Hi, one of the big appliance groups wants us to supply a window cleaning robot that they'll sell under their own label, to people with tall panes they can't safely reach. They plan on 50,000 a year and will reopen the price every year. Aim for 48 euros ex works without adapter, rope and remote control, and leave us something to take out later.

It has to stay on upright glass, framed or frameless, drive itself about, spray and wipe. Keep it within 250 mm square and 80 mm off the glass, handle included, and under 1.3 kg dry. I want at least 50 mm/s, wiping to within 10 mm of the frame along the sides, and at least 50 ml of water on board. Water and hanging cord together make 0.27 kg to haul. It must climb dry glass and glass that it has just sprayed, and some people will put it on panes running with soap. Their adapter is fixed: 24 V, 3 A, with a 5.5 x 2.5 mm barrel plug and lock thread. If the mains fails, the robot stays on the pane for 20 minutes. Their safety rope has a hook of 6 mm round bar; a 1 m fall puts 600 N on it, from any side. People carry the robot in one hand, so allow for a 100 N pull on the handle.

You know what we have: moulding halls, a press shop, a toolroom, painting, and assembly and test lines. Around us are suppliers for die casting, extrusions, machined and turned parts, springs, rubber, foam, textiles, circuit boards, motors, batteries and packaging.

---

## What upright glass asks for

At the mass limit, robot, water and cord weigh 1.57 kg, or 15.4 N. That load acts along the glass, so only friction carries it. The wiping cloth drags as well. The drive must therefore press rubber on the glass and keep most of the force off the cloth. When the mains fails, the robot must hang without power to its tracks.

| Choice | Option | Result |
|---|---|---|
| Holding on | Magnets through the pane | Need a second machine indoors and depend on the glazing's thickness |
| | **Suction** | Works from one side |
| Moving | Two spinning cloth discs, 125 mm each | With 15 mm cloth rings, 14,200 mm² of suction gives 43 N at 3 kPa. Wet cloth would need a friction of 0.36 just to hang |
| | **Two rubber tracks inside one suction room** | 29,500 mm² gives 88 N, most of it on rubber |
| Fan | 40 mm impeller | Needs 36,000 rpm for a tip speed of 75 m/s |
| | **60 mm impeller** | 24,000 rpm |
| Track motor | In line with the sprocket | A 48 mm motor behind the gears ends 2 mm from the robot's middle, where the fan sits |
| | **Along the track, with a worm** | Leaves the middle free and may hold without a brake |

## Sharing out 88 N

The suction floor is 172 x 177 mm with 33 mm corners. The cloth hangs on a separate plate that floats 2.5 mm on four springs, sealed by a silicone U-cup. Were the cloth fixed to the chassis, its thickness would decide how much force the tracks get. The pad springs and the four edge feet take 16 N, which leaves 72 N on the tracks.

The fan's 75 m/s should give 3 kPa; this needs a test. Its damp exhaust leaves by a closed duct through the deck, away from the boards. Dry air from slots in the shell's sides cools the motor.

Without mains the tracks stop and the fan slows to 20,550 rpm. Pressure falls with the square of speed, to 2.2 kPa or 65 N. Less the 16 N of springs, 49 N holds 13.4 N, a friction of 0.27. The fan then draws an estimated 28 W: 9.3 Wh in 20 minutes, from a 14.8 Wh pack.

## Two identical track drives

I estimate 1.1 kg dry, so 13.4 N loaded. The cloth, pressed with an estimated 26 N, drags about 13 N and the feet a little. Climbing takes about 27 N: 13.5 N x 17.5 mm = 0.24 N m a track, and a friction of 27 / 72 = 0.38.

- **Torque:** the motor gives 6.5 mN m. Through 200:1 at 40% efficiency that is 0.52 N m. Turning on the spot on clean dry glass needs an estimated 0.51, so the margin is thin and has to be tested. If the tracks stall, the robot must turn in wider arcs.
- **Speed:** 6,400 / 200 = 32 rpm, with 110 mm of track a turn: 59 mm/s.
- **Gears:** a worm with a 40-tooth wheel, then a 5:1 planetary stage whose ring is moulded into the housing. At the 0.75 N m peak each planet peg takes 750 / 7.5 / 3 = 33 N, about 29 MPa in bending.
- **Holding:** the worm's lead angle is 4.9 degrees, so friction above 0.09 locks it. Greased nylon on brass may come close to that, so holding without power needs a test. A ball bearing takes the worm's thrust both ways.
- **Track:** 16 mm wide, on a cord sleeve that keeps it from stretching. Twelve sipes on each lower run wipe the water film aside.

The price aim decides this drive. Moulded gears in our own housing replace a bought gearmotor, and one set of tools serves both sides, one drive being turned half round.

## Frames, edges and spray

Each corner has a roller on a sprung arm, 2.2 mm proud of the shell. It works one of two switches by 1.5 mm of inward travel at the latest.

A sprung foot slides inside each roller. Past a glass edge it drops, and its switch trips within 1.6 mm. The tracks then have over 8 mm, or 0.14 s, before the suction room reaches the edge. A broken lead reads as an edge.

Behind each end panel a tank feeds an ultrasonic disc through a wick. The disc leans 20 degrees, so its jet lands about 65 mm ahead. A felt strip wets the wick from either end of the tank.

## Rope and carrying strap

The rope eye is an M6 U-bolt through a 3.4 mm shell wall, between two steel plates. It stands in a scoop, inside the robot's outline, and its opening of 14 x 9 mm takes the hook's 6 mm bar. A soft strap arches over a dish in the shell, with 18 mm for fingers.

## Materials and processes

At 50,000 a year moulds pay for nearly every shape.

| Pieces | Material | Process and what it asks |
|---|---|---|
| Shell, panels, pad plate, tanks and lids, volute, guards, start key | ABS | Injection moulding; draft, and slides for the shell's side openings |
| Chassis, strap anchors | PC-ABS | Injection moulding; cored bosses |
| Drive housings, gear covers, carriers | PA6-GF30 | Injection moulding; split at the shafts |
| Impeller, shroud, volute lid | PBT-GF30 | Injection moulding; weld ridges on the blades |
| Track wheels and covers, idler bushes, planets, arms, keepers, top plates | Acetal | Injection moulding |
| Worm wheels, separators, rollers, plungers | PA6 | Injection moulding; worm wheel's teeth hobbed |
| Strap; light guide | TPU; PC | Injection moulding |
| Worms | Brass | Turning |
| Tracks | EPDM on polyester cord | Moulding over the sleeve |
| Skirt, plugs, disc holders | Silicone | Pressing |
| Cloth, gaskets, cross wicks | Microfibre, foam, felt | Die cutting |
| Eye plates; springs | Stainless steel 304 | Stamping; coiling |
| Boards | FR4 | Etching and soldering |

Motors, battery, switches, atomiser discs, wicks, socket, pressure sensor, speaker, U-bolt, bearings and fasteners are bought.

## Leads, assembly and service

Leads to the main board end in keyed plugs. The supply and key leads are long enough to lift the shell and unplug them.

Drives, blower and spray units are built separately, then go onto the chassis from above. The corner units are put together on the chassis; their feet and the wiping plate come from below. The battery and main board follow, and the shell closes the robot with six screws from below. For repair, peel off the cloth, pull six plugs and undo those screws.

## Check against the brief

- **Size:** met, 219 mm square over the rollers, 71 mm over the strap.
- **Dry mass:** to be weighed; I estimate 1.1 kg.
- **Speed:** met, 59 mm/s.
- **Wiping along the sides:** met, 4.7 mm from the frame. The cloth is cut away round the rollers, so about 28 mm stays unwiped in each corner.
- **Water:** met, about 60 ml in two tanks.
- **Climbing with 0.27 kg, dry and sprayed glass:** to be tested; it needs a friction of 0.38.
- **Panes running with soap:** missed. I expect too little grip there. Before release, the robot must be made to try a short climb while the hand stays loosely round the strap and carries nothing, and to refuse the pane if its tracks slip. That has to be worked out and tested, and the buyer must say whether refusing is enough. The model doesn't have this trial climb.
- **Frameless glass:** to be tested with the stopping time above.
- **Adapter:** the bought socket takes its plug; the socket's lock thread is M8, and the buyer has yet to confirm that theirs is too. The power is to be tested. Fan 46 W, tracks 19 W, atomiser 2 W and at most 5 W for the 5 V supply make 72 W, which is all it gives. Charging pauses during turns.
- **20 minutes without mains:** to be tested, with the worms' hold. A full pack's energy suffices: with the electronics it takes 9.8 of 14.8 Wh. The controller must refuse to start on a pack that holds less than this needs, which isn't in the model yet.
- **Rope:** the 6 mm hook fits; 600 N is to be tested. Pulled straight off the glass, each leg carries 300 N at 10.5 mm. Legs of 4 mm would see about 500 MPa and probably bend for good. The 6 mm legs see about 150 MPa at the collars, and even soft stainless steel stands about 210. But the thread starts 2 mm further in: once the clamped ABS wall creeps and the nuts slacken, its 4.8 mm core sees about 260 MPa. The U-bolt must therefore be bought in A2-70, which stands 450, or with plain legs up to the inner plate. Before release, the eye must pass a drop test, together with the shell wall and its screws.
- **Handle, 100 N:** to be tested.
- **48 euros:** not costed; suppliers' prices must be gathered before release. Identical drives, ends and corners and our own moulded gears serve it. What can be taken out in later years is still to be worked out, with the speaker as a first candidate.

design.py (build123d, millimetres) builds the pieces and their assembly, and ends with product, the parts list, where each made piece names the folder of its shop programs. Its other words: bodies: what moves as one, the first standing still; joins: how the copies of a body hold; joints: a tree, each at 0 in the pose drawn; stops: copies that meet at the end of a range; couples: gears, screws, belts and cables; followers: pushed along until they touch; rolls: how it runs on the floor; springs: their two ends; cables: drawn only; order: each copy with the way it comes from, and how far; show: about six seconds of the product at work; along: threaded on before the wire is fixed; planet: wheels on a carrier; bends: pressed aside as the other moves; carries: the load of its use; yearly: how many are made in a year; spec: the ratings, loads, sizes and flows of such a product; drives: what moves each axis; tools: tool points with their payload. Part 1 of 3:

FILE: design.py
"""Square window cleaning robot: a blower holds it to the glass, two tracks move it, two nozzles spray and a cloth wipes."""

import functools
import math

from build123d import *


# X runs along the strap and the travel. z = 0 is the glass, which stands upright in use and lies level here
WALL = 2
DRAFT = 0.75
CUT = Mode.SUBTRACT

# Tapping screws 2.9 and 2.2
PILOT, CLEAR, HEAD_ROOM, BOSS = 2.4, 3.2, 6.2, 6.6
SMALL_PILOT, SMALL_CLEAR = 1.8, 2.4
DIRECTOR_W, DIRECTOR_H, DIRECTOR_LEAN = 0.5, 0.3, 30  # energy director of an ultrasonic weld, drawn as moulded, in the face that it melts into

# Shell: rows of height, half width, corner radius and the lean of the face there
RIM_Z, BELT_Z, EAVE_Z, TOP_Z = 12, 15.5, 43.4, 60.5
RIM_HALF, BELT_HALF, EAVE_HALF = 106.9, 107.5, 105.5
SIDE_ROWS = [(RIM_Z, RIM_HALF, 10.9, 0), (BELT_Z, BELT_HALF, 11.5, 4), (EAVE_Z, EAVE_HALF, 12, 16), (46.7, 103.7, 11.5, 36)]
CROWN_ROWS = [SIDE_ROWS[-1], (51, 99.9, 18, 45), (55, 95.6, 26, 52), (58.2, 90.8, 34, 63), (60, 85.5, 40, 78), (TOP_Z, 80, 41, 90)]
DISH_X = -6
DISH_ROWS = [(60.7, 103, 80, 27), (59.2, 93, 70, 22), (55, 81, 58, 17), (50.9, 67, 44, 13), (49.5, 52, 30, 9)]  # height, length, width, radius
SLOT_X, SLOT_Z, SLOT_L, SLOT_H = 41, 37, 33, 2.6  # slots for the cooling air
NOTCH_FROM, NOTCH_Z = 87, 13  # the rim is raised over the rollers
PANEL_FOOT, PANEL_HEAD, PANEL_GAP = 94, 92.5, 0.3  # half widths of the end openings
TOWERS = [(x, y) for x in (-58, 0, 58) for y in (-98, 98)]  # shell screws
TOWER_Z, TOWER_D, TOWER_BORE, TOWER_SEAT = 36, 10.6, 7, 2.5
SOCKET_AT, SOCKET_Z, SOCKET_WELL = (29, 93.5), 46.5, 16  # supply socket
SOCKET_NECK, SOCKET_FLATS, SOCKET_L, SOCKET_TAG, SOCKET_NUT = 12, 11, 14, 4.5, 4.3  # M12 panel socket
EYE_X, EYE_Y, EYE_Z, EYE_WALL = -29, 89.4, 50.5, 3.4  # the rope eye stands in a scoop in the far shoulder
SCOOP_HALF, SCOOP_Z, SCOOP_LEAN = 20, 38, 1
EYE_D, EYE_SPAN, EYE_REACH, EYE_LEG, EYE_HOLE = 6, 20, 15, 17.5, 6.4  # U-bolt M6
EYE_PLATE, EYE_PLATE_T = (35, 12, 2), 2.5  # length, width, corner radius; one on each side of the wall

# Handle
STRAP_W, STRAP_T = 27, 3.4
STRAP_TOP = [(-69, 63.9), (-56, 64.5), (-35, 67.3), (-13, 70.3), (3, 71.2), (18, 70.5), (32, 67.7), (43, 63.9)]
STRAP_ENDS = (-83, 54)
ANCHOR_END, ANCHOR_NOSE, ANCHOR_HALF, ANCHOR_H, ANCHOR_LID, ANCHOR_LEAN = 88.3, 3.2, 16.2, 5, 1.5, 5
SHORT_POSTS = [(-76.5, y) for y in (-7, 7)]
LONG_POSTS = [(48, y) for y in (-7, 7)]
KEY_POSTS = [(71, y) for y in (-11.3, 11.3)]
POST_D, POST_Z = 5.6, 54
KEY_X, KEY_L, KEY_W = 61.7, 13, 18
KEY_PLAY, KEY_TRAVEL, KEY_STEM, KEY_STEM_Z, CORD_D, CORD_L = 0.15, 0.85, 5, 59, 3, 6
LIGHT_X, LIGHT_L, LIGHT_W, PIPE_L, PIPE_W = 79, 10.4, 17, 3, 12
BOARD_T = 1.6
KEY_BOARD = (55, 85, -16, 30)  # x from, to, y from, to
KEY_BOARD_Z = POST_Z - WALL
TACT_W, TACT_H, TACT_BODY, TACT_BUTTON, TACT_TRAVEL = 6, 4.3, 3.5, 3.5, 0.25  # tactile switch

# Chassis and pad
DECK_HALF, DECK_Z, BAND_Z, LIP_Z = 105.3, 10, 7.5, 14.2
LIPS = [(-80, -72.5), (-50, -8), (8, 50), (72.5, 80)]  # along each side, between the towers
PAN_X, PAN_Y, PAN_R, PAN_Z = 86, 88.5, 33, 3  # suction floor
ISLAND_X, ISLAND_Y = 62.2, 57.5  # beyond these the deck runs on over the suction room and carries the corner units
FLOOR_Z = PAN_Z + WALL
RIB_T, RIB_Y, RIB_Z, CROSS_RIB_Y, CROSS_RIB_Z = 1.6, 40.7, 19.5, 56, 20  # the ribs hold the floor up to the track wells against the vacuum
GRILLE_HOLE, GRILLE_STEP, GRILLE_RINGS = 2.6, 4.4, 4
PAD_HALF, CLOTH_T, PLATE_Z, PAD_GAP = 105, 4, 6.5, 1
CLOTH_NOTCH, CLOTH_NOTCH_R = 82, 16
PAD_POSTS = [(x, y) for x in (-96.5, 96.5) for y in (-64.5, 64.5)]
PAD_POST_D, PAD_SEAT_Z, PAD_DROP, PAD_BORE = 6.4, 23, 1.5, 10.8
PAD_POST_Z = PAD_SEAT_Z + WALL + PAD_DROP
TAPE_L, TAPE_W, TAPE_T = 42, 10, 0.6  # the hooks stand as high again in the cloth and aren't drawn
TAPES = [(x, y, 0) for x in (-29, 29) for y in (-98, 98)] + [(x, y, 90) for x in (-97, 97) for y in (-29, 29)]
SKIRT_SEAT, SKIRT_Z, SKIRT_TOP, SKIRT_T, SKIRT_BITE = 4, 5.2, 8.3, 0.9, 0.4
BUNG_D, BUNG_T = 8.6, 0.8  # flange of the pad plugs

# Corner units, in a frame with its origin on the pivot and x pointing to the roller
POD, ROLLER_D, ROLLER_Z, ROLLER_TOP, POD_ROOM = 98.7, 22, 4.7, 11.9, 14.5
ARM_L, ARM_W, ARM_T, ARM_Z, ARM_SWING = 20, 8, 3, 12.2, 8
PIVOT = POD - ARM_L * math.sqrt(0.5)
PIVOT_D, STOP_R, STOP_D, STOP_PLAY, TAIL_R, TAIL_HALF, SEAT_Y, BACK_POST = 5.4, 7.5, 4, 0.2, 14.5, 2.1, 11.4, -21.5
TAIL_END = TAIL_R + 2.6
SLEEVE_D, SLEEVE_BORE, SLEEVE_ROOF, KEEPER_D, KEEPER_Z = 13.3, 10.6, 11.1, 15.6, 5.9
FOOT_D, FOOT_H, FOOT_R, FOOT_SLOPE = 8, 3.6, 3, 42  # the slope lets the foot climb back over a glass edge
DROP, LIFT = 1.8, 1.2  # the plunger's travel
COLLAR_Z = SLEEVE_ROOF - LIFT
STEM, SPIGOT, SPRING_ROOF, GUIDE_Z = 3.5, 2.5, 17.5, 23
CLIP_D, CLIP_GROOVE, CLIP_T = 4.5, 1.9, 0.5  # E-clip DIN 6799
CORNER_BOARD_Z = 18
CORNER_BOARD = (-24.7, 11.5, -15, 15)
SWITCH_L, SWITCH_H, SWITCH_T, SWITCH_FOOT, SWITCH_FREE, SWITCH_TRAVEL = 12.8, 6.5, 5.8, 1.5, 5.9, 0.9  # subminiature microswitch that switches after 0.4 +- 0.3
SWITCH_OFF, SWITCH_PITCH, SWITCH_TAIL, SWITCH_HOLE, BUTTON_D = 1.5, 5.08, 1.6, 1.5, 1.6
SWITCH_Z = CORNER_BOARD_Z + BOARD_T
DROP_SWITCH_X, FINGER_R = 9, 12.5
CUSHION_D, CUSHION_BORE, CUSHION_H = 7, 3, 5  # a silicone sleeve on the finger takes the swing that is left when a switch is down
CUSHION_Z = SWITCH_Z + (SWITCH_T - CUSHION_H) / 2
BUMP_TIP = CUSHION_D / 2 + 0.55  # the springs centre the arm clear of both buttons; it trips 1.4 into the 2.2 that the roller stands out
FLAG_Z = SWITCH_Z + SWITCH_H + DROP  # the top plate presses the button flush, and lands on the switch's case
FLAG_T, FLAG_HUB_Z = 1.8, GUIDE_Z + DROP + 0.8
CLIP_Z = FLAG_Z + FLAG_T
PLUNGER_L = CLIP_Z + CLIP_T + 1.3
CORNER_PLUG = (-0.5, 9.5, 0)
ARM_SPRING_Z = 14.4
# Springs: wire, outside diameter, active coils, free and fitted length
PAD_SPRING = (0.6, 9, 6, 21.5, PAD_SEAT_Z - PLATE_Z)
DROP_SPRING = (0.4, 6.1, 7, 22, SPRING_ROOF - COLLAR_Z)  # 2.2 N where the 0.74 N switch trips
ARM_SPRING = (0.5, 4.2, 7, 11.6, SEAT_Y - TAIL_HALF)

# Track drives, in a frame with x along the track, y the height and z inward from the track's middle
GAUGE, AXLE_Z, TRACK_W = 146, 20, 16
TRACK_RUN, TRACK_TIGHT = 60, 0.5  # the axles stand further apart than the track's straight run: 0.3 takes up their play, the rest tensions the cord
AXLE_X = (TRACK_RUN + TRACK_TIGHT) / 2
SIPE_W, SIPE_H, PLY_W, PLY_T = 1, 0.8, 15, 0.3
TRACK_PITCH, WHEEL_TEETH, TRACK_LAND, TOOTH_H, TOOTH_ROOT, TOOTH_TIP = 5, 22, 0.4, 1.2, 2.65, 1.8  # T5 teeth
PITCH_R = WHEEL_TEETH * TRACK_PITCH / (2 * math.pi)
WHEEL_HALF, WHEEL_DRAFT, FLANGE_T, FLANGE_D, SQUARE, PIN_D, PIN_BORE = 8.3, 0.5, 1.2, 37, 6, 3, 3.2
PIN_SEAT = PIN_D + 0.1
DRIVE_END, COVER_END = 2.2, 1  # where the squares in a wheel end, from its middle
WELL_R, WELL_HALF, WELL_Z, WELL_L = 21, 10.2, 6, 46  # the well leaves the track less than a tooth's height to lift
SIDE_Z = WELL_HALF + WALL
LUG_X, LUG_Z, LUG_T = 57.7, 12.3, 3
LAP_T, LAP_H = 0.85, 1.2  # the halves overlap, as the well lies in the vacuum
JOIN_SPOTS, JOIN_D, JOIN_SEAT = [(-49, 39), (0, AXLE_Z), (49, 39)], 9, 3
MODULE, WORM_MODULE, BACKLASH, TOOTH_LEAD_IN = 0.5, 0.6, 0.1, 0.4
SUN, PLANET, RING, WORM_WHEEL = 12, 18, 48, 40  # 40 x 5 = 200:1
ORBIT = MODULE * (SUN + PLANET) / 2
WORM_D, WORM_L, WORM_LEAD, WORM_TIP = 7, 11, math.pi * WORM_MODULE, 0.4  # pitch diameter, length, lead, width of the groove's floor
LEAD_ANGLE = math.degrees(math.atan(WORM_MODULE / WORM_D))
WORM_NOSE, WORM_NOSE_L = 3.2, 2  # bears on the ball bearing's inner ring
BEARING_D, BEARING_W, BEARING_RINGS = 6, 3, (3.3, 5)  # ball bearing 692; where its inner ring ends and its outer ring begins
BEARING_X = AXLE_X + WORM_L / 2 + WORM_NOSE_L
MOTOR_Y = AXLE_Z + (WORM_MODULE * WORM_WHEEL + WORM_D) / 2
CARRIER_Z, PLANET_Z, PLANET_W, RING_Z, SPLIT_Z, WORM_WHEEL_W = 12.4, 14.1, 4.2, 18.4, 23, 4
JOURNAL, GEARBOX_R, GEARBOX_BORE, SEPARATOR_T = 9, 14.6, 26, 0.8
MOTOR_X, MOTOR_L, MOTOR_D, MOTOR_FLATS, MOTOR_BOSS = 15, 48, 24.2, 18.3, 8
ARMATURE_SHAFT, MOTOR_SHAFT, SHAFT_L = 2.3, 2, BEARING_X + BEARING_W - MOTOR_X
MOTOR_BAY = (MOTOR_X - MOTOR_L - 0.2, MOTOR_X + 0.12, MOTOR_Y - MOTOR_D / 2 - 0.15, MOTOR_Y + MOTOR_D / 2 + 0.15)
WORM_BAY = (MOTOR_X + WALL, BEARING_X - 1.2, MOTOR_Y - 4.8, MOTOR_Y + 4.8)
COVER_SPOTS, COVER_Z = [(46, 26.5), (-2, 18.3), (-38, 29), (20, 45)], 27.3
COVER_SPIGOTS, SPIGOT_D, SPIGOT_H = COVER_SPOTS[::2], 4.5, 1.3
GROMMET_D, GROMMET_HOLE, GROMMET_BORE, GROMMET_FLANGE, GROMMET_WEB = 6.5, 4, 2.5, 1.2, 1
GROMMET_X, GROMMET_Y = MOTOR_BAY[0] - WALL, MOTOR_Y + 6
GASKET_T, GASKET_OUT, GASKET_IN = 3, (54.2, 13.1, 1), (WELL_L + 1, 9.9, 2)  # half length, half width, corner radius
GASKET_Z = FLOOR_Z - 1  # the seat is sunk, for foam thick enough to follow the floor as the vacuum bends it

# Blower
BOWL_Z, BOWL_TOP, BOWL_WALL, BOWL_LAP, INLET_D = 7, 22, 1.8, 0.75, 24
SCROLL, OUTLET_X, OUTLET_W = (32, 34.5, 37), 27, 12.5  # the scroll's radius at every half turn
# A closed duct takes the damp air past the electrics and out through the deck
DUCT_BENDS, DUCT_SLANT, DUCT_Y, DUCT_W, DUCT_END, VENT_L = (37.5, 40.5), 41, -50, 10.4, 101.6, 11.5
DUCT_Z, DUCT_ROOF = RIM_Z + 0.2, 25.6
VENT = (DUCT_END - VENT_L - 0.3, DUCT_END - 0.3, DUCT_Y - DUCT_W / 2 + 0.3, DUCT_Y + DUCT_W / 2 - 0.3)
BLOWER_EARS, DUCT_EAR = [(38, -15), (30, 28), (-30, 30), (-31, -30)], (69, -39.2)
BLOWER_SPOTS = [*BLOWER_EARS, DUCT_EAR]
IMPELLER_D, BLADES, SHROUD_Z, BLADE_Z, DISC_Z, DISC_T = 60, 9, 10, 11.2, 17.7, 1.5
BLOWER_D, BLOWER_H, BLOWER_BOSS, BLOWER_PCD, BLOWER_SHAFT = 36, 22, 12, 25, 4
HUB_Z, HUB_TOP, HUB_WASHER, SPINDLE_D, SPINDLE_FLAT, SPINDLE_END = 12.4, 21, 0.5, 3, 1.2, 7
BLOWER_Z = BOWL_TOP + WALL
BLOWER_FACE = [(BLOWER_PCD / 2 * math.cos(math.radians(a)), BLOWER_PCD / 2 * math.sin(math.radians(a))) for a in range(0, 360, 60)]
BLOWER_SCREWS, COOLING_HOLES, COOLING_D = BLOWER_FACE[::2], BLOWER_FACE[1::2], 3.5  # the impeller's back draws dry air from the side slots through the motor
SEAL_OUT, SEAL_IN, SEAL_T = 54, 42, 3

# Electrics
MAIN_BOARD, MAIN_Z, MAIN_HOLE = (-38, 60, -38, 38), 30, 39
LID_POSTS = [(-27, y) for y in (-16, 16)]
FLOOR_POSTS = [(55, y) for y in (-30, 30)]
PLUGS = {  # reference: piece, x, y, turn
    "J1": ("Supply plug", -19, 33, 0), "J2": ("Battery plug", -33.5, 0, 90), "J3": ("Blower plug", 4, -33.5, 0),
    "J4": ("Motor plug", 26, 33.5, 0), "J5": ("Motor plug", -17, -33.5, 0), "J6": ("Key plug", 44, 18, 90),
    "J7": ("Small plug", 42, 33.5, 0), "J8": ("Small plug", -32, 33.5, 0), "J9": ("Small plug", -32, -33.5, 0), "J10": ("Small plug", 42, -33.5, 0),
    "J11": ("Small plug", 55.5, -18, 90), "J12": ("Small plug", -34, -24, 90), "J13": ("Small plug", 26, -33.5, 0)}
PLUG_SIZES = {"Supply plug": (2, 2.5), "Battery plug": (3, 2.5), "Blower plug": (4, 2.5), "Motor plug": (5, 2), "Key plug": (6, 2), "Small plug": (2, 2)}  # poles, pitch
PLUG_H = 8
KEY_PLUG = (62.5, 20, 90)
SENSOR_AT, SENSOR_W, SENSOR_H, PORT_D, PORT_L, NIPPLE_Z = (52, -3), 7, 3.5, 3, 5, 20.5
BOARD_PILOT, TIP_L = (57, 5), 3  # the pin enters the board before the tube meets its nipple
BATTERY, BATTERY_X, SWELL = (21.5, 56, 35), -53, 3.5  # four cells 503450, and their room to swell
SPEAKER_AT, SPEAKER_D, SPEAKER_T = (36, -99), 20, 2

# Spray, in a frame with x across the robot, y the height and z outward along the travel
MOUTH_ROWS = [(108, 41, 31.8, 16, 40.6), (98.3, 29, 27, 20, 40.3)]  # z, half width below and above, y from, to
NOZZLE_Y, FILLER_X = 30.1, -19.5
NOZZLE_TILT, GUARD_SLANT = 20, 15  # the disc leans to the glass, and its jet lands 66 ahead of the robot
FLAP_W, FLAP_T, FLAP_L, FLAP_RISE, FLAP_TURN = 7, 1.4, 14, 30, 215  # the filler plug's pull flap
TETHER_R, TETHER_W, TETHER_T, TETHER_END, PEG_D = 8, 2, 0.8, -50, 2.2
PEG = (TETHER_R * math.cos(math.radians(TETHER_END)), TETHER_R * math.sin(math.radians(TETHER_END)))
TANK, TANK_BACK, TANK_FRONT, TANK_LID = (-34.5, 34.5, 13, 45.5), 68, 88, 1.5
SEAT_D, SEAT_FLOOR, SEAT_Z, NOTCH_W, FILLER_D, WICK_D, EAR_T = 18, 86, 94.8, 1.8, 8, 8, 3.5
FELT_L, FELT_W, FELT_T, FELT_SQUEEZE, FELT_PEG_X, FELT_PEG_D = 62, 12, 2, 0.4, 24, 3
DISC_D, DISC_H, HOLDER_H, HOLDER_BORE, HOLDER_SQUEEZE, GUARD_Z = 16, 0.7, 8.4, 13.4, 0.5, 103
ATOMISER_Z, BEAD_Z = SEAT_FLOOR + HOLDER_H / 2, SEAT_FLOOR + HOLDER_H - HOLDER_SQUEEZE
LEAD_WAY, LUG_FOOT = 2.6, 1.2  # floor of the lead's notch and foot of the holder's lug, from the disc's middle
PANEL_POSTS = [(x, 34) for x in (-43, 43)]
TANK_FOOT, TANK_FOOT_Z = (78, 39.5), 20


# Features that moulded pieces share. Each narrows from its first height to its second.

def rounded(x0, x1, y0, y1, r=0, grow=0):
    with BuildSketch() as plan:
        with Locations(((x0 + x1) / 2, (y0 + y1) / 2)):
            if r:
                RectangleRounded(x1 - x0 + 2 * grow, y1 - y0 + 2 * grow, r)
            else:
                Rectangle(x1 - x0 + 2 * grow, y1 - y0 + 2 * grow)
    return plan.sketch


def centred(x, length, width, r=0):
    return rounded(x - length / 2, x + length / 2, -width / 2, width / 2, r)


def outline(*points):
    with BuildSketch() as plan:
        area = sum(a[0] * b[1] - a[1] * b[0] for a, b in zip(points, points[1:] + points[:1]))
        Polygon(*(points if area > 0 else points[::-1]), align=None)
    return plan.sketch


def diamond(side):
    with BuildSketch() as plan:
        Rectangle(side, side, rotation=45)
    return plan.sketch


def raised(plan, z):
    return plan.moved(Location((0, 0, z)))


def pad(plan, z0, z1, draft=DRAFT, mode=Mode.ADD):
    return extrude(raised(plan, z0), amount=abs(z1 - z0), dir=(0, 0, 1 if z1 > z0 else -1), taper=draft, mode=mode)


def pocket(plan, z0, z1, draft=DRAFT):
    pad(plan, z0, z1, draft, CUT)


def post(spots, z0, z1, d, draft=DRAFT, mode=Mode.ADD):
    height = abs(z1 - z0)
    radii = (d / 2, d / 2 - height * math.tan(math.radians(draft)))
    with Locations(*[(x, y, (z0 + z1) / 2) for x, y in spots]):
        if draft:
            Cone(*(radii if z1 > z0 else radii[::-1]), height, mode=mode)
        else:
            Cylinder(d / 2, height, mode=mode)


def bore(spots, z0, z1, d, draft=0):
    post(spots, z0, z1, d, draft, CUT)


def turned(*points, mode=Mode.ADD):
    revolve(Plane.XZ * outline(*points), Axis.Z, mode=mode)


def rod_x(x0, x1, y, z, d, mode=Mode.ADD):
    with Locations(Location(((x0 + x1) / 2, y, z), (0, 90, 0))):
        Cylinder(d / 2, abs(x1 - x0), mode=mode)


def rod_y(x, y0, y1, z, d, mode=Mode.ADD):
    with Locations(Location((x, (y0 + y1) / 2, z), (90, 0, 0))):
        Cylinder(d / 2, abs(y1 - y0), mode=mode)


MIDDLE = [(0, 0)]
CORNERS = [Location((0, 0, 0), (0, 0, 90 * k)) * Location((PIVOT, PIVOT, 0), (0, 0, 45)) for k in range(4)]
DRIVES = [Location((0, 0, 0), (0, 0, turn)) * Plane.XZ.offset(-GAUGE / 2).location for turn in (0, 180)]  # left, right
EYE = Location((EYE_X, EYE_Y, EYE_Z), (90 + SCOOP_LEAN, 0, 0))  # z points into the wall
EYE_LEGS = [(x * EYE_SPAN / 2, 0) for x in (-1, 1)]
TILTED = Location((0, 0, 0), (NOZZLE_TILT, 0, 0))
ENDS = [Location((0, 0, 0), (0, 0, turn)) * Plane.YZ.location for turn in (0, 180)]


# Shell and handle

def ring_at(row, inset):
    z, half, r, lean = row
    inward = inset * math.cos(math.radians(lean))
    return raised(centred(0, 2 * (half - inward), 2 * (half - inward), r - inward), z - inset * math.sin(math.radians(lean)))


@functools.cache
def skin(inset=0):
    """The body's outer form, or the room that lies inset within it."""
    sides = [(RIM_Z - 1, BELT_HALF + 0.3, 11.5, 0), *SIDE_ROWS[2:]] if inset else SIDE_ROWS
    with BuildPart() as body:
        loft([ring_at(row, inset) for row in sides], ruled=True)
        loft([ring_at(row, inset) for row in CROWN_ROWS])
        loft([raised(centred(DISH_X, length + inset, width + inset, r + inset / 2), z - 0.9 * inset) for z, length, width, r in DISH_ROWS], mode=CUT)
    return body.part


def shell_openings():
    """What is left out of the rim: both end panels and the room over the rollers."""
    with BuildPart() as gaps:
        below = PANEL_FOOT + (PANEL_FOOT - PANEL_HEAD) / (EAVE_Z - RIM_Z)
        for end in ENDS:
            extrude(end * raised(outline((-below, RIM_Z - 1), (below, RIM_Z - 1), (PANEL_HEAD, EAVE_Z), (-PANEL_HEAD, EAVE_Z)), 102.5), amount=40)
        with GridLocations(2 * NOTCH_FROM + 30, 2 * NOTCH_FROM + 30, 2, 2):
            with Locations((0, 0, NOTCH_Z - 1)):
                Box(30, 30, 2)
    return gaps.part


def side_slot(side, reach=10):
    with BuildPart() as slot:
        with BuildSketch(Plane.XZ.offset(-side * 103)):
            with Locations((SLOT_X, SLOT_Z)):
                SlotOverall(SLOT_L, SLOT_H)
        extrude(amount=-side * reach)
    return slot.part


def socket_hole(play):
    with BuildSketch() as plan:
        Circle(SOCKET_NECK / 2 + play)
        Rectangle(2 * SOCKET_NECK, SOCKET_FLATS + 2 * play, mode=Mode.INTERSECT)
    return plan.sketch


def scoop(grow=0, back=0):
    """The hollow round the rope eye, open above and to the side, grown into its walls."""
    top = TOP_Z + 1
    wall = EYE_Y - back - (top - EYE_Z) * math.tan(math.radians(SCOOP_LEAN))
    with BuildPart() as hollow:
        pad(rounded(EYE_X - SCOOP_HALF - grow, EYE_X + SCOOP_HALF + grow, wall, BELT_HALF + 10, 2 + grow), top, SCOOP_Z - grow, SCOOP_LEAN)
    return hollow.part


def eye_holes(reach=1, mode=CUT):
    for x, _ in EYE_LEGS:
        rod_y(EYE_X + x, EYE_Y - EYE_WALL - 0.5, EYE_Y + reach, EYE_Z, EYE_HOLE, mode)


def shell_bosses():
    with BuildPart() as inside:
        post(TOWERS, TOP_Z, TOWER_Z, BOSS)
        for x, y in TOWERS:
            pad(rounded(x - 0.7, x + 0.7, *sorted((y, 1.1 * y))), TOP_Z, TOWER_Z + 1)  # tie to the wall
        post(SHORT_POSTS + LONG_POSTS + KEY_POSTS, TOP_Z, POST_Z - WALL, POST_D + 4.2, 1)
        post([SOCKET_AT], TOP_Z, SOCKET_Z - WALL, SOCKET_WELL + 2 * WALL, 1)
        add(scoop(WALL + 0.4, EYE_WALL))
        add(skin(WALL / 2), mode=Mode.INTERSECT)
    return inside.part


def make_shell():
    with BuildPart() as shell:
        add(skin())
        add(skin(WALL), mode=CUT)
        add(shell_bosses())
        add(shell_openings(), mode=CUT)
        for side in (-1, 1):
            add(side_slot(side), mode=CUT)
        add(scoop(), mode=CUT)
        eye_holes()
        bore(TOWERS, TOWER_Z, TOWER_Z + 13.5, PILOT, DRAFT)
        bore(SHORT_POSTS + LONG_POSTS + KEY_POSTS, TOP_Z + 1, POST_Z, POST_D + 0.6, 1)
        bore(SHORT_POSTS + LONG_POSTS + KEY_POSTS, POST_Z, POST_Z - WALL, CLEAR)
        bore([(KEY_X, 0)], TOP_Z + 1, TOP_Z - 3, KEY_STEM + 0.5)
        pocket(centred(LIGHT_X, PIPE_L + 0.6, PIPE_W + 0.6, 0.8), TOP_Z + 1, TOP_Z - 3, 0)
        bore([SOCKET_AT], TOP_Z + 1, SOCKET_Z, SOCKET_WELL + 0.4, 1)
        pocket(socket_hole(0.1).moved(Location(SOCKET_AT)), SOCKET_Z, SOCKET_Z - WALL, 0)
    return shell.part


def strap_side(top, bottom):
    """The strap seen from the side, between two depths under its upper face."""
    with BuildSketch(Plane.XZ) as side:
        with BuildLine():
            for depth in (top, bottom):
                arch = Spline(*[(x, z - depth) for x, z in STRAP_TOP])
                Line(arch @ 0, (STRAP_ENDS[0], STRAP_TOP[0][1] - depth))
                Line(arch @ 1, (STRAP_ENDS[1], STRAP_TOP[0][1] - depth))
            for x in STRAP_ENDS:
                Line((x, STRAP_TOP[0][1] - top), (x, STRAP_TOP[0][1] - bottom))
        make_face()
    return side.sketch


def make_strap():
    with BuildPart() as strap:
        extrude(strap_side(0, STRAP_T), amount=STRAP_W / 2, both=True)
        fillet([e for e in strap.edges().filter_by(GeomType.BSPLINE) + strap.edges().filter_by(Axis.X)], 0.7)
        bore(SHORT_POSTS + LONG_POSTS, TOP_Z - 1, TOP_Z + ANCHOR_H, POST_D + 0.2)
    return strap.part


def anchor_room(mouth, end):
    """The hollow under an anchor, open toward the strap."""
    way = math.copysign(1, end)
    with BuildPart() as room:
        pad(rounded(*sorted((mouth - way * 3, end - way * (ANCHOR_NOSE + 0.4))), -STRAP_W / 2 - 0.6, STRAP_W / 2 + 0.6), TOP_Z, TOP_Z + ANCHOR_H - ANCHOR_LID, 3)
    return room.part


def anchor(mouth, end, posts):
    way, lean = math.copysign(1, end), ANCHOR_H * math.tan(math.radians(ANCHOR_LEAN))
    with BuildPart() as cap:
        foot = rounded(*sorted((mouth, end)), -ANCHOR_HALF, ANCHOR_HALF, 1)
        head = rounded(*sorted((mouth + way * 0.2, end - way * ANCHOR_NOSE)), lean - ANCHOR_HALF, ANCHOR_HALF - lean, 0.8)
        loft([raised(foot, TOP_Z), raised(head, TOP_Z + ANCHOR_H)], ruled=True)
        fillet(cap.edges().group_by(Axis.Z)[-1], 0.5)
        add(anchor_room(mouth, end), mode=CUT)
        post(posts, TOP_Z + ANCHOR_H - ANCHOR_LID, POST_Z, POST_D)
        bore(posts, POST_Z, TOP_Z + ANCHOR_H - ANCHOR_LID, PILOT, DRAFT)
    return cap.part


def make_short_anchor():
    return anchor(STRAP_TOP[0][0], -ANCHOR_END, SHORT_POSTS)


def make_long_anchor():
    with BuildPart() as cap:
        add(anchor(STRAP_TOP[-1][0], ANCHOR_END, LONG_POSTS + KEY_POSTS))
        for x, length, width, gap in ((KEY_X, KEY_L, KEY_W, 0.5), (LIGHT_X, LIGHT_L, LIGHT_W, 0.2)):
            pocket(centred(x, length + gap, width + gap, 1.5 + gap / 2), TOP_Z + ANCHOR_H, TOP_Z + ANCHOR_H - ANCHOR_LID, 0)
    return cap.part


KEY_UNDER = TOP_Z + ANCHOR_H - ANCHOR_LID - KEY_PLAY
CORD_Z = KEY_BOARD_Z + TACT_H


def make_key():
    under, top = KEY_UNDER, TOP_Z + ANCHOR_H - KEY_PLAY  # flush, out of the way of the hand on the strap
    with BuildPart() as key:
        pad(centred(0, KEY_L, KEY_W, 1.5), under, top, 0)
        chamfer(key.edges().group_by(Axis.Z)[-1], 0.3)
        for y in (-1, 1):  # ears that stop under the anchor and on the shell
            pad(rounded(-3, 3, *sorted((y * (KEY_W / 2 - 0.8), y * (KEY_W / 2 + 1.4)))), under, TOP_Z + KEY_TRAVEL, 1)
        post(MIDDLE, under, KEY_STEM_Z, KEY_STEM)
        bore(MIDDLE, KEY_STEM_Z, CORD_Z + CORD_L, CORD_D - 0.2)
    return key.part


def make_key_cushion():
    """Silicone cord that takes the key's stroke after the switch has clicked."""
    with BuildPart() as cord:
        post(MIDDLE, 0, CORD_L, CORD_D, 0)
    return cord.part


def make_light_guide():
    under = TOP_Z + ANCHOR_H - ANCHOR_LID
    with BuildPart() as guide:
        pad(centred(0, LIGHT_L, LIGHT_W, 1.5), under, TOP_Z + ANCHOR_H, 0)
        for y in (-1, 1):
            pad(rounded(-2.5, 1, *sorted((y * (LIGHT_W / 2 - 0.8), y * (LIGHT_W / 2 + 1.4)))), under, TOP_Z, 1)
        pad(centred(0, PIPE_L, PIPE_W, 0.6), under, KEY_BOARD_Z + 5)
    return guide.part


# Chassis and pad

def pan(grow=0):
    return rounded(-PAN_X, PAN_X, -PAN_Y, PAN_Y, PAN_R + grow, grow)


def notched(half, room):
    """A square with round notches for the four rollers."""
    with BuildSketch() as plan:
        Rectangle(2 * half, 2 * half)
        with GridLocations(2 * POD, 2 * POD, 2, 2):
            Circle(room, mode=CUT)
        fillet(plan.vertices(), 0.8)
    return plan.sketch


def islands(inset=0):
    size = PAN_R + 10
    with BuildSketch() as plan:
        with GridLocations(2 * (ISLAND_X + inset) + size, 2 * (ISLAND_Y + inset) + size, 2, 2):
            RectangleRounded(size, size, 4 - inset)
    return plan.sketch


def basin(grow=0):
    return pan(grow - WALL) - islands(grow)


def corner_seats():
    """Pivot, stop pin, spring seats and board post of one corner."""
    half, top = ARM_SPRING[1] / 2 + 0.3, ARM_SPRING_Z + ARM_SPRING[1] / 2
    with BuildPart() as seats:
        post([(0, 0), (BACK_POST, 0)], RIM_Z, CORNER_BOARD_Z, PIVOT_D)
        post([(-STOP_R, 0)], RIM_Z, ARM_Z + ARM_T + 0.4, STOP_D, 0)
        for y in (-1, 1):
            pad(rounded(-TAIL_R - half - 1.3, -TAIL_R + half + 1.3, *sorted((y * 6.8, y * (SEAT_Y + 1.5)))), RIM_Z, top)
            pocket(rounded(-TAIL_R - half, -TAIL_R + half, *sorted((y * 4, y * (SEAT_Y + 0.04)))), top, RIM_Z)
            # With the arm held at its far stop, this ramp takes the spring in
            ramp = outline((y * (SEAT_Y - 0.1), top - 1.4), (y * (SEAT_Y + 0.8), top), (y * (SEAT_Y - 0.1), top))
            extrude(Plane.YZ.offset(-TAIL_R) * ramp, amount=half - 0.05, both=True, mode=CUT)
        bore([(0, 0), (BACK_POST, 0)], CORNER_BOARD_Z, RIM_Z, SMALL_PILOT)
    return seats.part


def pointed_post(spot, top, d):
    """A pin on the floor that is d across under its conical tip."""
    post([spot], FLOOR_Z, top - TIP_L, d + 2 * (top - TIP_L - FLOOR_Z) * math.tan(math.radians(DRAFT)))
    post([spot], top - TIP_L, top, d, 11)


def make_chassis():
    lugs = [(x, y) for x in (-LUG_X, LUG_X) for y in (-GAUGE / 2, GAUGE / 2)]
    feet = [(a * TANK_FOOT[0], b * TANK_FOOT[1]) for a in (-1, 1) for b in (-1, 1)]
    grille = MIDDLE + [(k * GRILLE_STEP * math.cos(math.pi * n / (3 * k)), k * GRILLE_STEP * math.sin(math.pi * n / (3 * k))) for k in range(1, GRILLE_RINGS + 1) for n in range(6 * k)]
    cell = (BATTERY_X - (BATTERY[0] + SWELL) / 2, BATTERY_X + (BATTERY[0] + SWELL) / 2, -BATTERY[1] / 2 - 1, BATTERY[1] / 2 + 1)
    with BuildPart() as chassis:
        # deck, with the dark band below it and the lips that locate the shell
        pad(notched(DECK_HALF, POD_ROOM), DECK_Z, RIM_Z, 0)
        pad(notched(DECK_HALF, POD_ROOM), DECK_Z, BAND_Z, 1)
        pocket(notched(DECK_HALF - 1.6, POD_ROOM + 1.6), BAND_Z, DECK_Z, 0)
        for turn in range(0, 360, 90):
            for span in LIPS:
                pad(rounded(DECK_HALF - 1.7, DECK_HALF - 0.1, *span).rotate(Axis.Z, turn), RIM_Z, LIP_Z, 3)
        # the duct's vent, and its way out through the band
        pocket(rounded(*VENT, 0, 1.15), DECK_Z, RIM_Z, 0)
        pocket(rounded(DUCT_END, DECK_HALF + 1, DUCT_Y - VENT_L, DUCT_Y + VENT_L), BAND_Z, DECK_Z, 3)
        # suction floor with its ribs, grille and track wells
        pad(pan(), DECK_Z, PAN_Z, 1)
        chamfer(chassis.faces().sort_by(Axis.Z)[0].edges(), 1.2)  # lead-in for the skirt
        pocket(basin(), RIM_Z, FLOOR_Z, 1)
        pocket(pan(-WALL - 0.2) & islands(WALL), PAN_Z, DECK_Z, 1)
        for y in (-RIB_Y, RIB_Y):
            pad(rounded(0.5 - PAN_X, PAN_X - 0.5, y - RIB_T / 2, y + RIB_T / 2), FLOOR_Z, RIB_Z)
        for x, half, top in ((cell[1] + RIB_T / 2, RIB_Y, RIB_Z), *[(x, *rib) for x in (-LUG_X, LUG_X) for rib in ((GAUGE / 2, RIM_Z), (CROSS_RIB_Y, CROSS_RIB_Z))]):
            pad(rounded(x - RIB_T / 2, x + RIB_T / 2, -half, half), FLOOR_Z, top)
        pocket(scroll(BOWL_WALL + 0.4) & rounded(DUCT_BENDS[0] - WALL, PAN_X, -GAUGE / 2, DUCT_EAR[1] + BOSS), CROSS_RIB_Z, RIM_Z)  # the duct crosses the ribs
        post(MIDDLE, FLOOR_Z, FLOOR_Z + 1.2, SEAL_IN - 0.2, 0)
        bore(MIDDLE, FLOOR_Z + 1.2, FLOOR_Z, SEAL_IN - 2.6)
        bore(grille, PAN_Z, FLOOR_Z, GRILLE_HOLE)
        for y in (-GAUGE / 2, GAUGE / 2):
            pocket(rounded(-WELL_L, WELL_L, y - GASKET_IN[1], y + GASKET_IN[1], GASKET_IN[2]), PAN_Z, FLOOR_Z, 0)
            pocket(centred(0, 2 * GASKET_OUT[0], 2 * GASKET_OUT[1], GASKET_OUT[2]).moved(Location((0, y))), FLOOR_Z, GASKET_Z, 0)
        # pressure nipple and the main board's pilot
        pointed_post(SENSOR_AT, NIPPLE_Z, PORT_D + 0.6)
        bore([SENSOR_AT], PAN_Z, NIPPLE_Z, 1.8, DRAFT)
        pointed_post(BOARD_PILOT, MAIN_Z + 8.5, CLEAR - 0.4)
        # screw bosses
        for spots, top in ((lugs, LUG_Z), (BLOWER_SPOTS, BOWL_TOP - WALL), (FLOOR_POSTS, MAIN_Z), (feet, TANK_FOOT_Z)):
            post(spots, FLOOR_Z, top, BOSS)
            bore(spots, top, top - 11 if spots is FLOOR_POSTS else FLOOR_Z, PILOT, DRAFT)
        bore(FLOOR_POSTS, PAN_Z, MAIN_Z - 12.5, 3.4, DRAFT)
        # battery pocket and speaker holder
        pad(rounded(*cell, 0, RIB_T), FLOOR_Z, RIM_Z)
        pad(rounded(cell[0] + 1, cell[1] + RIB_T, cell[2] - RIB_T, cell[3] + RIB_T), FLOOR_Z, CROSS_RIB_Z)
        pocket(rounded(*cell), CROSS_RIB_Z, FLOOR_Z)
        x, y = SPEAKER_AT
        for side in (-1, 1):
            pad(rounded(*sorted((x + side * (SPEAKER_D / 2 - 1.5), x + side * (SPEAKER_D / 2 + 1.8))), y - 1.6, y + SPEAKER_T + 1.6), RIM_Z, RIM_Z + 13)
        pocket(rounded(x - SPEAKER_D / 2, x + SPEAKER_D / 2, y, y + SPEAKER_T, grow=0.15), RIM_Z + 13, RIM_Z)
        # hollow towers for the shell screws and the pad springs
        post(TOWERS, RIM_Z, TOWER_Z, TOWER_D, 1)
        bore(TOWERS, DECK_Z, TOWER_Z - TOWER_SEAT, TOWER_BORE, 1)
        bore(TOWERS, TOWER_Z - TOWER_SEAT, TOWER_Z, CLEAR)
        post(PAD_POSTS, RIM_Z, PAD_SEAT_Z + WALL, PAD_BORE + 3.2, 1)
        bore(PAD_POSTS, DECK_Z, PAD_SEAT_Z, PAD_BORE, 1)
        bore(PAD_POSTS, PAD_SEAT_Z, PAD_SEAT_Z + WALL, PAD_POST_D + 0.05)
        bore(PAD_POSTS, PAD_SEAT_Z, PAD_SEAT_Z + 0.6, PAD_POST_D + 1.2, 45)
        with Locations(*CORNERS):
            add(corner_seats())
    return chassis.part


def make_pad_plate():
    with BuildPart() as plate:
        pad(notched(PAD_HALF, POD_ROOM + 0.2), CLOTH_T, PLATE_Z, 1)
        pad(pan(SKIRT_SEAT + 1.4), PLATE_Z, SKIRT_TOP + 0.3)  # seat of the skirt
        pocket(pan(SKIRT_SEAT), SKIRT_TOP + 0.3, SKIRT_Z)
        pocket(pan(PAD_GAP), SKIRT_Z, CLOTH_T)
        bore(TOWERS, PLATE_Z, CLOTH_T, TOWER_BORE)  # for the screwdriver
        bore(TOWERS, CLOTH_T, CLOTH_T + BUNG_T, BUNG_D + 0.4)
        post(PAD_POSTS, PLATE_Z, PAD_POST_Z, PAD_POST_D)
        chamfer(plate.edges().group_by(Axis.Z)[-1], 0.6)
        bore(PAD_POSTS, PAD_POST_Z, PAD_POST_Z - 10, PILOT, DRAFT)
        bore(PAD_POSTS, CLOTH_T, PAD_POST_Z - 11.5, 3.2, DRAFT)
        with Locations(*[Location((x, y, CLOTH_T), (0, 0, turn)) for x, y, turn in TAPES]):
            Box(TAPE_L + 0.6, TAPE_W + 0.6, 2 * TAPE_T, mode=CUT)
    return plate.part


def make_skirt():
    """A U-cup in the pad plate: the outside air presses its lip on the suction floor's wall, wherever the pad floats."""
    heel, inner, outer = SKIRT_Z + SKIRT_T, PAD_GAP + 0.1, SKIRT_SEAT + 0.2
    with BuildPart() as skirt:
        pad(pan(outer), SKIRT_Z, SKIRT_TOP, 0)
        pocket(pan(outer - 1), SKIRT_TOP, heel, 0)
        loft([raised(pan(inner + SKIRT_T), heel), raised(pan(SKIRT_T - SKIRT_BITE), SKIRT_TOP)], ruled=True)
        loft([raised(pan(inner), SKIRT_Z), raised(pan(inner), heel), raised(pan(-SKIRT_BITE), SKIRT_TOP)], ruled=True, mode=CUT)
    return skirt.part


def make_pad_plug():
    """Shuts a screwdriver's hole, which would let air past the cloth."""
    r, neck = TOWER_BORE / 2 + 0.3, CLOTH_T + BUNG_T
    with BuildPart() as plug:
        turned((0, CLOTH_T), (BUNG_D / 2, CLOTH_T), (BUNG_D / 2, neck), (r, neck), (r, PLATE_Z), (r + 0.2, PLATE_Z + 0.3), (r - 0.6, PLATE_Z + 1.5),
               (r - 1.5, PLATE_Z + 1.5), (r - 1.5, neck + 0.4), (0, neck + 0.4))
    return plug.part


CLOTH_CORNER = [(PAD_HALF, CLOTH_NOTCH, 2), (CLOTH_NOTCH, CLOTH_NOTCH, CLOTH_NOTCH_R), (CLOTH_NOTCH, PAD_HALF, 2)]
CLOTH_OUTLINE = [(x * c - y * s, x * s + y * c, r) for c, s in ((1, 0), (0, 1), (-1, 0), (0, -1)) for x, y, r in CLOTH_CORNER]


def make_cloth():
    with BuildPart() as cloth:
        with BuildSketch() as plan:
            Polygon(*[(x, y) for x, y, _ in CLOTH_OUTLINE], align=None)
            for x, y, r in CLOTH_OUTLINE:
                fillet(plan.vertices().sort_by_distance((x, y, 0))[0], r)
        extrude(amount=CLOTH_T)
        pocket(pan(PAD_GAP), 0, CLOTH_T, 0)
    return cloth.part


def make_hook_tape():
    with BuildPart() as tape:
        pad(centred(0, TAPE_L, TAPE_W), 0, TAPE_T, 0)
    return tape.part


def make_spring(wire, outer, coils, free, fitted):
    with BuildPart() as spring:
        post(MIDDLE, 0, fitted, outer, 0)
        bore(MIDDLE, 0, fitted, outer - 2 * wire)
    return spring.part


# Corner units

def make_corner_arm():
    pod, finger, top = [(ARM_L, 0)], [(-FINGER_R, 0)], ARM_Z + ARM_T
    slot = ARM_SWING - math.degrees(STOP_PLAY / STOP_R)
    with BuildPart() as arm:
        with BuildSketch(Plane.XY.offset(ARM_Z)):
            with Locations((ARM_L / 2, 0)):
                SlotCenterToCenter(ARM_L, ARM_W)
            add(rounded(-STOP_R - 4, 5.5, -5.5, 5.5, 3))
            SlotArc(Edge.make_circle(STOP_R, start_angle=180 - slot, end_angle=180 + slot), STOP_D + 2 * STOP_PLAY, mode=CUT)
        extrude(amount=ARM_T)
        pad(rounded(-TAIL_END, -STOP_R - 2.7, -TAIL_HALF, TAIL_HALF), ARM_Z, 2 * ARM_SPRING_Z - ARM_Z, 0)
        post(MIDDLE, top, CORNER_BOARD_Z - 0.2, PIVOT_D + 3.2, 0)
        bore(MIDDLE, ARM_Z, CORNER_BOARD_Z, PIVOT_D + 0.2, DRAFT)
        post(finger, top, CUSHION_Z, 2 * TAIL_HALF - 0.1)
        post(finger, CUSHION_Z, CUSHION_Z + CUSHION_H, CUSHION_BORE + 0.4)
        post(pod, NOTCH_Z - 0.3, SPRING_ROOF + 1.2, DROP_SPRING[1] + 2.8)
        post(pod, SPRING_ROOF + 1.2, GUIDE_Z, 7.6)
        post(pod, NOTCH_Z - 0.3, ARM_Z, SLEEVE_D, 0)
        post(pod, ARM_Z, KEEPER_Z, SLEEVE_D)
        bore(pod, KEEPER_Z, SLEEVE_ROOF, SLEEVE_BORE)
        bore(pod, SLEEVE_ROOF, SPRING_ROOF, DROP_SPRING[1] + 0.6, DRAFT)
        pocket(diamond(STEM + 0.25).moved(Location(pod[0])), SPRING_ROOF, GUIDE_Z, 0)
    return arm.part


def make_roller():
    r, inner = ROLLER_D / 2, SLEEVE_D / 2 + 0.12
    with BuildPart() as roller:
        turned((KEEPER_D / 2 + 0.2, ROLLER_Z), (r - 0.5, ROLLER_Z), (r - 0.1, ROLLER_Z + 0.4), (r, ROLLER_TOP - 0.6), (r - 0.6, ROLLER_TOP),
               (inner + 0.4, ROLLER_TOP), (inner, ROLLER_TOP - 0.4), (inner - 0.06, KEEPER_Z + 0.2), (KEEPER_D / 2 + 0.2, KEEPER_Z + 0.2))
    return roller.part


def make_keeper():
    with BuildPart() as keeper:
        post(MIDDLE, KEEPER_Z, ROLLER_Z, KEEPER_D, 0)
        post(MIDDLE, KEEPER_Z, SLEEVE_ROOF - 0.2, SLEEVE_BORE + 0.08, 0)
        chamfer(keeper.edges().group_by(Axis.Z)[-1], 0.3)
        bore(MIDDLE, ROLLER_Z, SLEEVE_ROOF, FOOT_D + 0.45, DRAFT)
    return keeper.part


def make_plunger():
    r, slope = FOOT_D / 2, math.radians(FOOT_SLOPE)
    tip = (FOOT_R * math.sin(slope), FOOT_R * (1 - math.cos(slope)))
    with BuildSketch() as ribs:
        for turn in (0, 90):
            Rectangle(FOOT_D - 0.2, RIB_T, rotation=turn)
    with BuildPart() as plunger:
        with BuildSketch(Plane.XZ):
            with BuildLine():
                Polyline(tip, (r, tip[1] + (r - tip[0]) * math.tan(slope)), (r, FOOT_H), (0, FOOT_H), (0, 0))
                TangentArc((0, 0), tip, tangent=(1, 0))
            make_face()
        revolve(axis=Axis.Z)
        pad(ribs.sketch, FOOT_H, COLLAR_Z - 1, 0)
        post(MIDDLE, COLLAR_Z - 1, COLLAR_Z, FOOT_D, 0)
        pad(diamond(STEM), COLLAR_Z, FLAG_HUB_Z, 0)
        pad(diamond(SPIGOT + 0.08), FLAG_HUB_Z, CLIP_Z, 0)
        post(MIDDLE, CLIP_Z, CLIP_Z + CLIP_T + 0.05, CLIP_GROOVE, 0)
        post(MIDDLE, CLIP_Z + CLIP_T + 0.05, PLUNGER_L, SPIGOT - 0.05, 0)
        chamfer(plunger.edges().group_by(Axis.Z)[-1], 0.3)
    return plunger.part


def make_top_plate():
    reach = ARM_L - DROP_SWITCH_X
    with BuildPart() as plate:
        with BuildSketch(Plane.XY.offset(FLAG_Z)):
            with Locations((-reach / 2, 0)):
                SlotCenterToCenter(reach, 5.6)
        extrude(amount=FLAG_T)
        post(MIDDLE, FLAG_Z, FLAG_HUB_Z, 5.6)
        pocket(diamond(SPIGOT), FLAG_HUB_Z, CLIP_Z, 0)
    return plate.part


def make_clip():
    with BuildPart() as clip:
        add(make_washer(CLIP_GROOVE, CLIP_D, CLIP_T))
        pocket(rounded(0, CLIP_D, -0.43 * CLIP_GROOVE, 0.43 * CLIP_GROOVE), 0, CLIP_T, 0)
    return clip.part


# A switch lies on a broad side, with its origin between the mounting holes and its button toward +y
SWITCHES = [Plane((DROP_SWITCH_X - SWITCH_T / 2, SWITCH_OFF, SWITCH_FOOT), (0, 1, 0), (1, 0, 0)).location,
            *[Location((-FINGER_R, 0, 0), (0, 0, turn)) * Location((SWITCH_OFF, -BUMP_TIP - SWITCH_FREE, 0)) for turn in (180, 0)]]
PIN_ROW, PIN_Y = [k * SWITCH_PITCH for k in (-1, 0, 1)], -SWITCH_FOOT - SWITCH_TAIL


def switch_holes(place):
    return [tuple((place * Location((x, PIN_Y, SWITCH_T / 2))).position)[:2] for x in PIN_ROW]


def make_switch_case():
    top = SWITCH_H - SWITCH_FOOT
    side = (-SWITCH_L / 2, SWITCH_L / 2, -SWITCH_FOOT, top)
    with BuildPart() as case:
        pad(rounded(*side), 0, SWITCH_T, 0)
        chamfer(case.edges().filter_by(Axis.Z), 0.4)
        bore([(-3.25, 0), (3.25, 0)], 0, SWITCH_T, 2)
        rod_y(-SWITCH_OFF, top - 2.2, top, SWITCH_T / 2, BUTTON_D + 0.1, CUT)
        pocket(rounded(*side) - rounded(*side, 0, -0.2), SWITCH_T - 1.2, SWITCH_T - 1.05, 0)  # joint of case and cover
    return case.part


def make_switch_button():
    with BuildPart() as button:
        rod_y(-SWITCH_OFF, SWITCH_H - SWITCH_FOOT - 1.2, SWITCH_FREE, SWITCH_T / 2, BUTTON_D)
        fillet(button.edges().group_by(Axis.Y)[-1], BUTTON_D / 5)
    return button.part


def make_straight_pins():
    with BuildPart() as pins:
        with Locations(*[(x, -SWITCH_FOOT, SWITCH_T / 2) for x in PIN_ROW]):
            Box(0.5, 3.5, 1.2, align=(Align.CENTER, Align.MAX, Align.CENTER))
    return pins.part


def make_angled_pins():
    with BuildPart() as pins:
        for x in PIN_ROW:
            pad(rounded(x - 0.25, x + 0.25, PIN_Y, -SWITCH_FOOT), SWITCH_T / 2 - 0.6, SWITCH_T / 2 + 0.6, 0)
            pad(rounded(x - 0.25, x + 0.25, PIN_Y - 0.6, PIN_Y + 0.6), SWITCH_T / 2 + 0.6, -BOARD_T - 1, 0)
    return pins.part


FINGER_WINDOW = (-FINGER_R - 2.6, -FINGER_R + 2.8, -4.4, 4.4)


def make_corner_board():
    with BuildPart() as board:
        pad(rounded(*CORNER_BOARD, 2), 0, BOARD_T, 0)
        pocket(rounded(*FINGER_WINDOW, 0.8), 0, BOARD_T, 0)
        bore([(0, 0), (BACK_POST, 0)], 0, BOARD_T, SMALL_CLEAR)
        for place in SWITCHES:
            bore(switch_holes(place), 0, BOARD_T, SWITCH_HOLE)
    return board.part

# Track drives

def gear(teeth, tip=1.0, root=1.25, backlash=BACKLASH, turn=0, module=MODULE):
    """Involute teeth of 20 degrees, the first on the x axis."""
    pitch = module * teeth / 2
    base, outer, inner = pitch * math.cos(math.radians(20)), pitch + tip * module, pitch - root * module
    involute = lambda r: math.tan(math.acos(base / r)) - math.acos(base / r)
    half = lambda r: (math.pi * module - backlash) / (4 * pitch) + involute(pitch) - involute(max(r, base))
    at = lambda r, angle: (r * math.cos(angle), r * math.sin(angle))
    start, step = max(base, inner), 2 * math.pi / teeth
    with BuildSketch() as plan:
        with BuildLine():
            for a in [math.radians(turn) + k * step for k in range(teeth)]:
                for side in (-1, 1):
                    ThreePointArc(*[at(r, a + side * half(r)) for r in (start, (start + outer) / 2, outer)])
                    if start > inner:
                        Line(at(inner, a + side * half(inner)), at(start, a + side * half(start)))
                Line(at(outer, a - half(outer)), at(outer, a + half(outer)))
                Line(at(inner, a + half(inner)), at(inner, a + step - half(inner)))
        make_face()
    return plan.sketch


def well(grow, bottom=WELL_Z):
    r = WELL_R + grow
    with BuildSketch() as plan:
        with Locations((0, (bottom + AXLE_Z + r) / 2)):
            Rectangle(2 * (AXLE_X + r), AXLE_Z + r - bottom)
        fillet(plan.vertices().group_by(Axis.Y)[-1], r)
    return plan.sketch


def housing_half(side):
    """One half of a track well, with its lugs and bosses: side 1 is the inner one."""
    axles = [(-AXLE_X, AXLE_Z), (AXLE_X, AXLE_Z)]
    with BuildPart() as half:
        pad(well(WALL), side * SIDE_Z, 0)
        for x in (-1, 1):
            pad(rounded(*sorted((x * (AXLE_X + WELL_R + 1), x * (LUG_X + 4))), LUG_Z - 0.1, LUG_Z + LUG_T + 0.1), side * SIDE_Z, 0)
        pocket(well(0, 0), 0, side * WELL_HALF)
        post(JOIN_SPOTS, side * SIDE_Z, 0, JOIN_D)
        post(axles, side * WELL_HALF, side * (WHEEL_HALF + FLANGE_T + 0.2), 7, 0)
        post(axles if side < 0 else axles[:1], side * SIDE_Z, side * (SIDE_Z + 1), 7, 10)
        bore(axles, 0, side * SIDE_Z, PIN_SEAT)  # blind seats that shut the pins in
        with Locations(*[Location((x, LUG_Z + LUG_T / 2, 0), (90, 0, 0)) for x in (-LUG_X, LUG_X)]):
            Cylinder(CLEAR / 2, 2 * LUG_T, mode=CUT)
    return half.part


def make_outer_housing():
    with BuildPart() as half:
        add(housing_half(-1))
        bore(JOIN_SPOTS, -SIDE_Z, -JOIN_SEAT, HEAD_ROOM, DRAFT)
        bore(JOIN_SPOTS, -JOIN_SEAT, 0, CLEAR)
        bore(JOIN_SPOTS, 0, -1.2, 5.6)
        pocket(well(LAP_T + 0.1, 0), 0, -LAP_H - 0.1, 0)
    return half.part


def shaft_ways(mode=CUT):
    """Seats for the motor's boss, the worm's ball bearing and the lead's grommet, half in the housing and half in the cover."""
    rod_x(MOTOR_X - 0.5, WORM_BAY[0] + 0.5, MOTOR_Y, SPLIT_Z, MOTOR_BOSS + 0.1, mode)
    rod_x(WORM_BAY[1] - 0.5, BEARING_X + BEARING_W + 0.6, MOTOR_Y, SPLIT_Z, BEARING_RINGS[1], mode)
    rod_x(BEARING_X - 0.03, BEARING_X + BEARING_W + 0.03, MOTOR_Y, SPLIT_Z, BEARING_D + 0.02, mode)  # its shoulders take the thrust both ways
    rod_x(GROMMET_X - 0.5, MOTOR_BAY[0], GROMMET_Y, SPLIT_Z, GROMMET_HOLE, mode)
    rod_x(GROMMET_X + GROMMET_WEB, MOTOR_BAY[0] + 0.5, GROMMET_Y, SPLIT_Z, GROMMET_D + 0.5, mode)


def gearbox_walls(z0, motor_z, worm_z):
    pad(rounded(*MOTOR_BAY, 2, WALL), z0, motor_z)
    pad(rounded(*WORM_BAY, 1, WALL), z0, worm_z)
    pad(rounded(WORM_BAY[1], BEARING_X + BEARING_W, MOTOR_Y - BEARING_D / 2, MOTOR_Y + BEARING_D / 2, 1, WALL), z0, worm_z)


def make_inner_housing():
    axle = [(AXLE_X, AXLE_Z)]
    with BuildPart() as half:
        add(housing_half(1))
        gearbox_walls(SIDE_Z, SPLIT_Z, SPLIT_Z)
        post(COVER_SPOTS, SIDE_Z, SPLIT_Z, BOSS + 0.2)
        pad(rounded(*MOTOR_BAY, 2, WALL), SIDE_Z, WELL_HALF, 0)
        post(COVER_SPOTS, SIDE_Z, WELL_HALF, BOSS + 0.2, 0)
        pocket(rounded(*WORM_BAY), SPLIT_Z, SIDE_Z)
        post(axle, SIDE_Z, SPLIT_Z, 2 * GEARBOX_R)
        post(axle, SIDE_Z, WELL_HALF + 0.5, 2 * GEARBOX_R, 0)
        pocket(rounded(*MOTOR_BAY), SPLIT_Z, SIDE_Z)
        for x in (-26, 8):  # ribs under the motor's flat
            pad(rounded(x - 0.7, x + 0.7, MOTOR_Y - 8, MOTOR_Y + 8), SIDE_Z, SPLIT_Z - MOTOR_FLATS / 2, 0)
        pocket(rounded(*WORM_BAY), SPLIT_Z, RING_Z)
        pocket(rounded(WORM_BAY[1] - 1, BEARING_X + BEARING_W - 0.4, MOTOR_Y - 1.2, MOTOR_Y + 1.2), SPLIT_Z, SIDE_Z)  # cores the bearing's saddle
        bore(axle, SPLIT_Z, RING_Z, GEARBOX_BORE, DRAFT)
        loft([raised(gear(RING, 1.25 + grow, 0.85 - grow, -BACKLASH - 2 * grow, 180 / RING).moved(Location(axle[0])), z) for z, grow in ((SIDE_Z, -0.04), (RING_Z, 0.12))], ruled=True, mode=CUT)
        bore(axle, 0, SIDE_Z, JOURNAL + 0.2)
        bore([(-AXLE_X, AXLE_Z)], 0, SIDE_Z, PIN_SEAT)
        pocket(rounded(AXLE_X - 10, AXLE_X + 10, 0, WELL_Z), SPLIT_Z, WELL_HALF)  # a flat that clears the gasket
        shaft_ways()
        post(JOIN_SPOTS, 0, -1, 5.4, 0)  # spigots for the outer half
        pad(well(LAP_T) - well(0, 0), 0, -LAP_H, 0)
        bore(JOIN_SPOTS, -1, WELL_HALF - 1, PILOT, DRAFT)
        post(COVER_SPIGOTS, SPLIT_Z, SPLIT_Z + SPIGOT_H, SPIGOT_D, 3)
        bore(COVER_SPOTS, SPLIT_Z + SPIGOT_H, SIDE_Z + 1.5, PILOT, DRAFT)
    return half.part


def make_gear_cover():
    axle, motor, worm, wheel = [(AXLE_X, AXLE_Z)], SPLIT_Z + MOTOR_FLATS / 2, SPLIT_Z + 4.6, SPLIT_Z + WORM_WHEEL_W / 2 + 0.4
    with BuildPart() as cover:
        gearbox_walls(SPLIT_Z, motor + 1.8, worm + 1.8)
        post(axle, SPLIT_Z, COVER_Z, 2 * GEARBOX_R)
        post(COVER_SPOTS, SPLIT_Z, COVER_Z, BOSS + 0.2)
        post(axle, COVER_Z, 29.8, 6.4, 0)
        pocket(rounded(*MOTOR_BAY), SPLIT_Z, motor)
        pocket(rounded(*WORM_BAY), SPLIT_Z, worm)
        bore(axle, SPLIT_Z, wheel, GEARBOX_BORE)
        bore(axle, wheel, 28.3, PIN_SEAT)
        bore(COVER_SPOTS, SPLIT_Z, COVER_Z, CLEAR)
        bore(COVER_SPIGOTS, SPLIT_Z, SPLIT_Z + SPIGOT_H + 0.2, SPIGOT_D + 0.15)
        shaft_ways()
    return cover.part


def tooth(depth, play=0):
    """A track tooth, or with play its groove: corners along the track and below the pitch line."""
    return [(-TOOTH_ROOT / 2 - play, depth), (-TOOTH_TIP / 2 - play, TRACK_LAND + TOOTH_H + play), (TOOTH_TIP / 2 + play, TRACK_LAND + TOOTH_H + play), (TOOTH_ROOT / 2 + play, depth)]


def make_track_cord():
    """The ply on the pitch line that keeps the track from stretching."""
    with BuildPart() as ply:
        with BuildSketch(Plane.XY.offset(TRACK_W / 2)):
            SlotCenterToCenter(TRACK_RUN, 2 * PITCH_R + PLY_T)
            SlotCenterToCenter(TRACK_RUN, 2 * PITCH_R - PLY_T, mode=CUT)
        extrude(amount=-PLY_W)
    return ply.part


def make_track():
    """Over each tooth a sipe wipes the film of water off the glass."""
    run, bend, tread = TRACK_RUN, math.pi * PITCH_R, PITCH_R - AXLE_Z

    def spot(s, depth):
        side, s = (1, s) if s < run + bend else (-1, s - run - bend)
        angle = max(s - run, 0) / PITCH_R
        return side * (min(s, run) - run / 2 + (PITCH_R - depth) * math.sin(angle)), side * (PITCH_R - depth) * math.cos(angle)

    sipe = [(-SIPE_W / 2, tread - 0.2), (-SIPE_W / 2, tread + SIPE_H), (SIPE_W / 2, tread + SIPE_H), (SIPE_W / 2, tread - 0.2)]
    with BuildPart() as track:
        with BuildSketch():
            SlotCenterToCenter(run, 2 * AXLE_Z)
            SlotCenterToCenter(run, 2 * (PITCH_R - TRACK_LAND), mode=CUT)
            for corners, mode in ((tooth(TRACK_LAND - 0.1), Mode.ADD), (sipe, CUT)):
                add([outline(*[spot((k + 0.5) * TRACK_PITCH + s, depth) for s, depth in corners]) for k in range(WHEEL_TEETH + round(2 * run / TRACK_PITCH))], mode=mode)
        extrude(amount=TRACK_W / 2, both=True)
        add(make_track_cord(), mode=CUT)
    return track.part
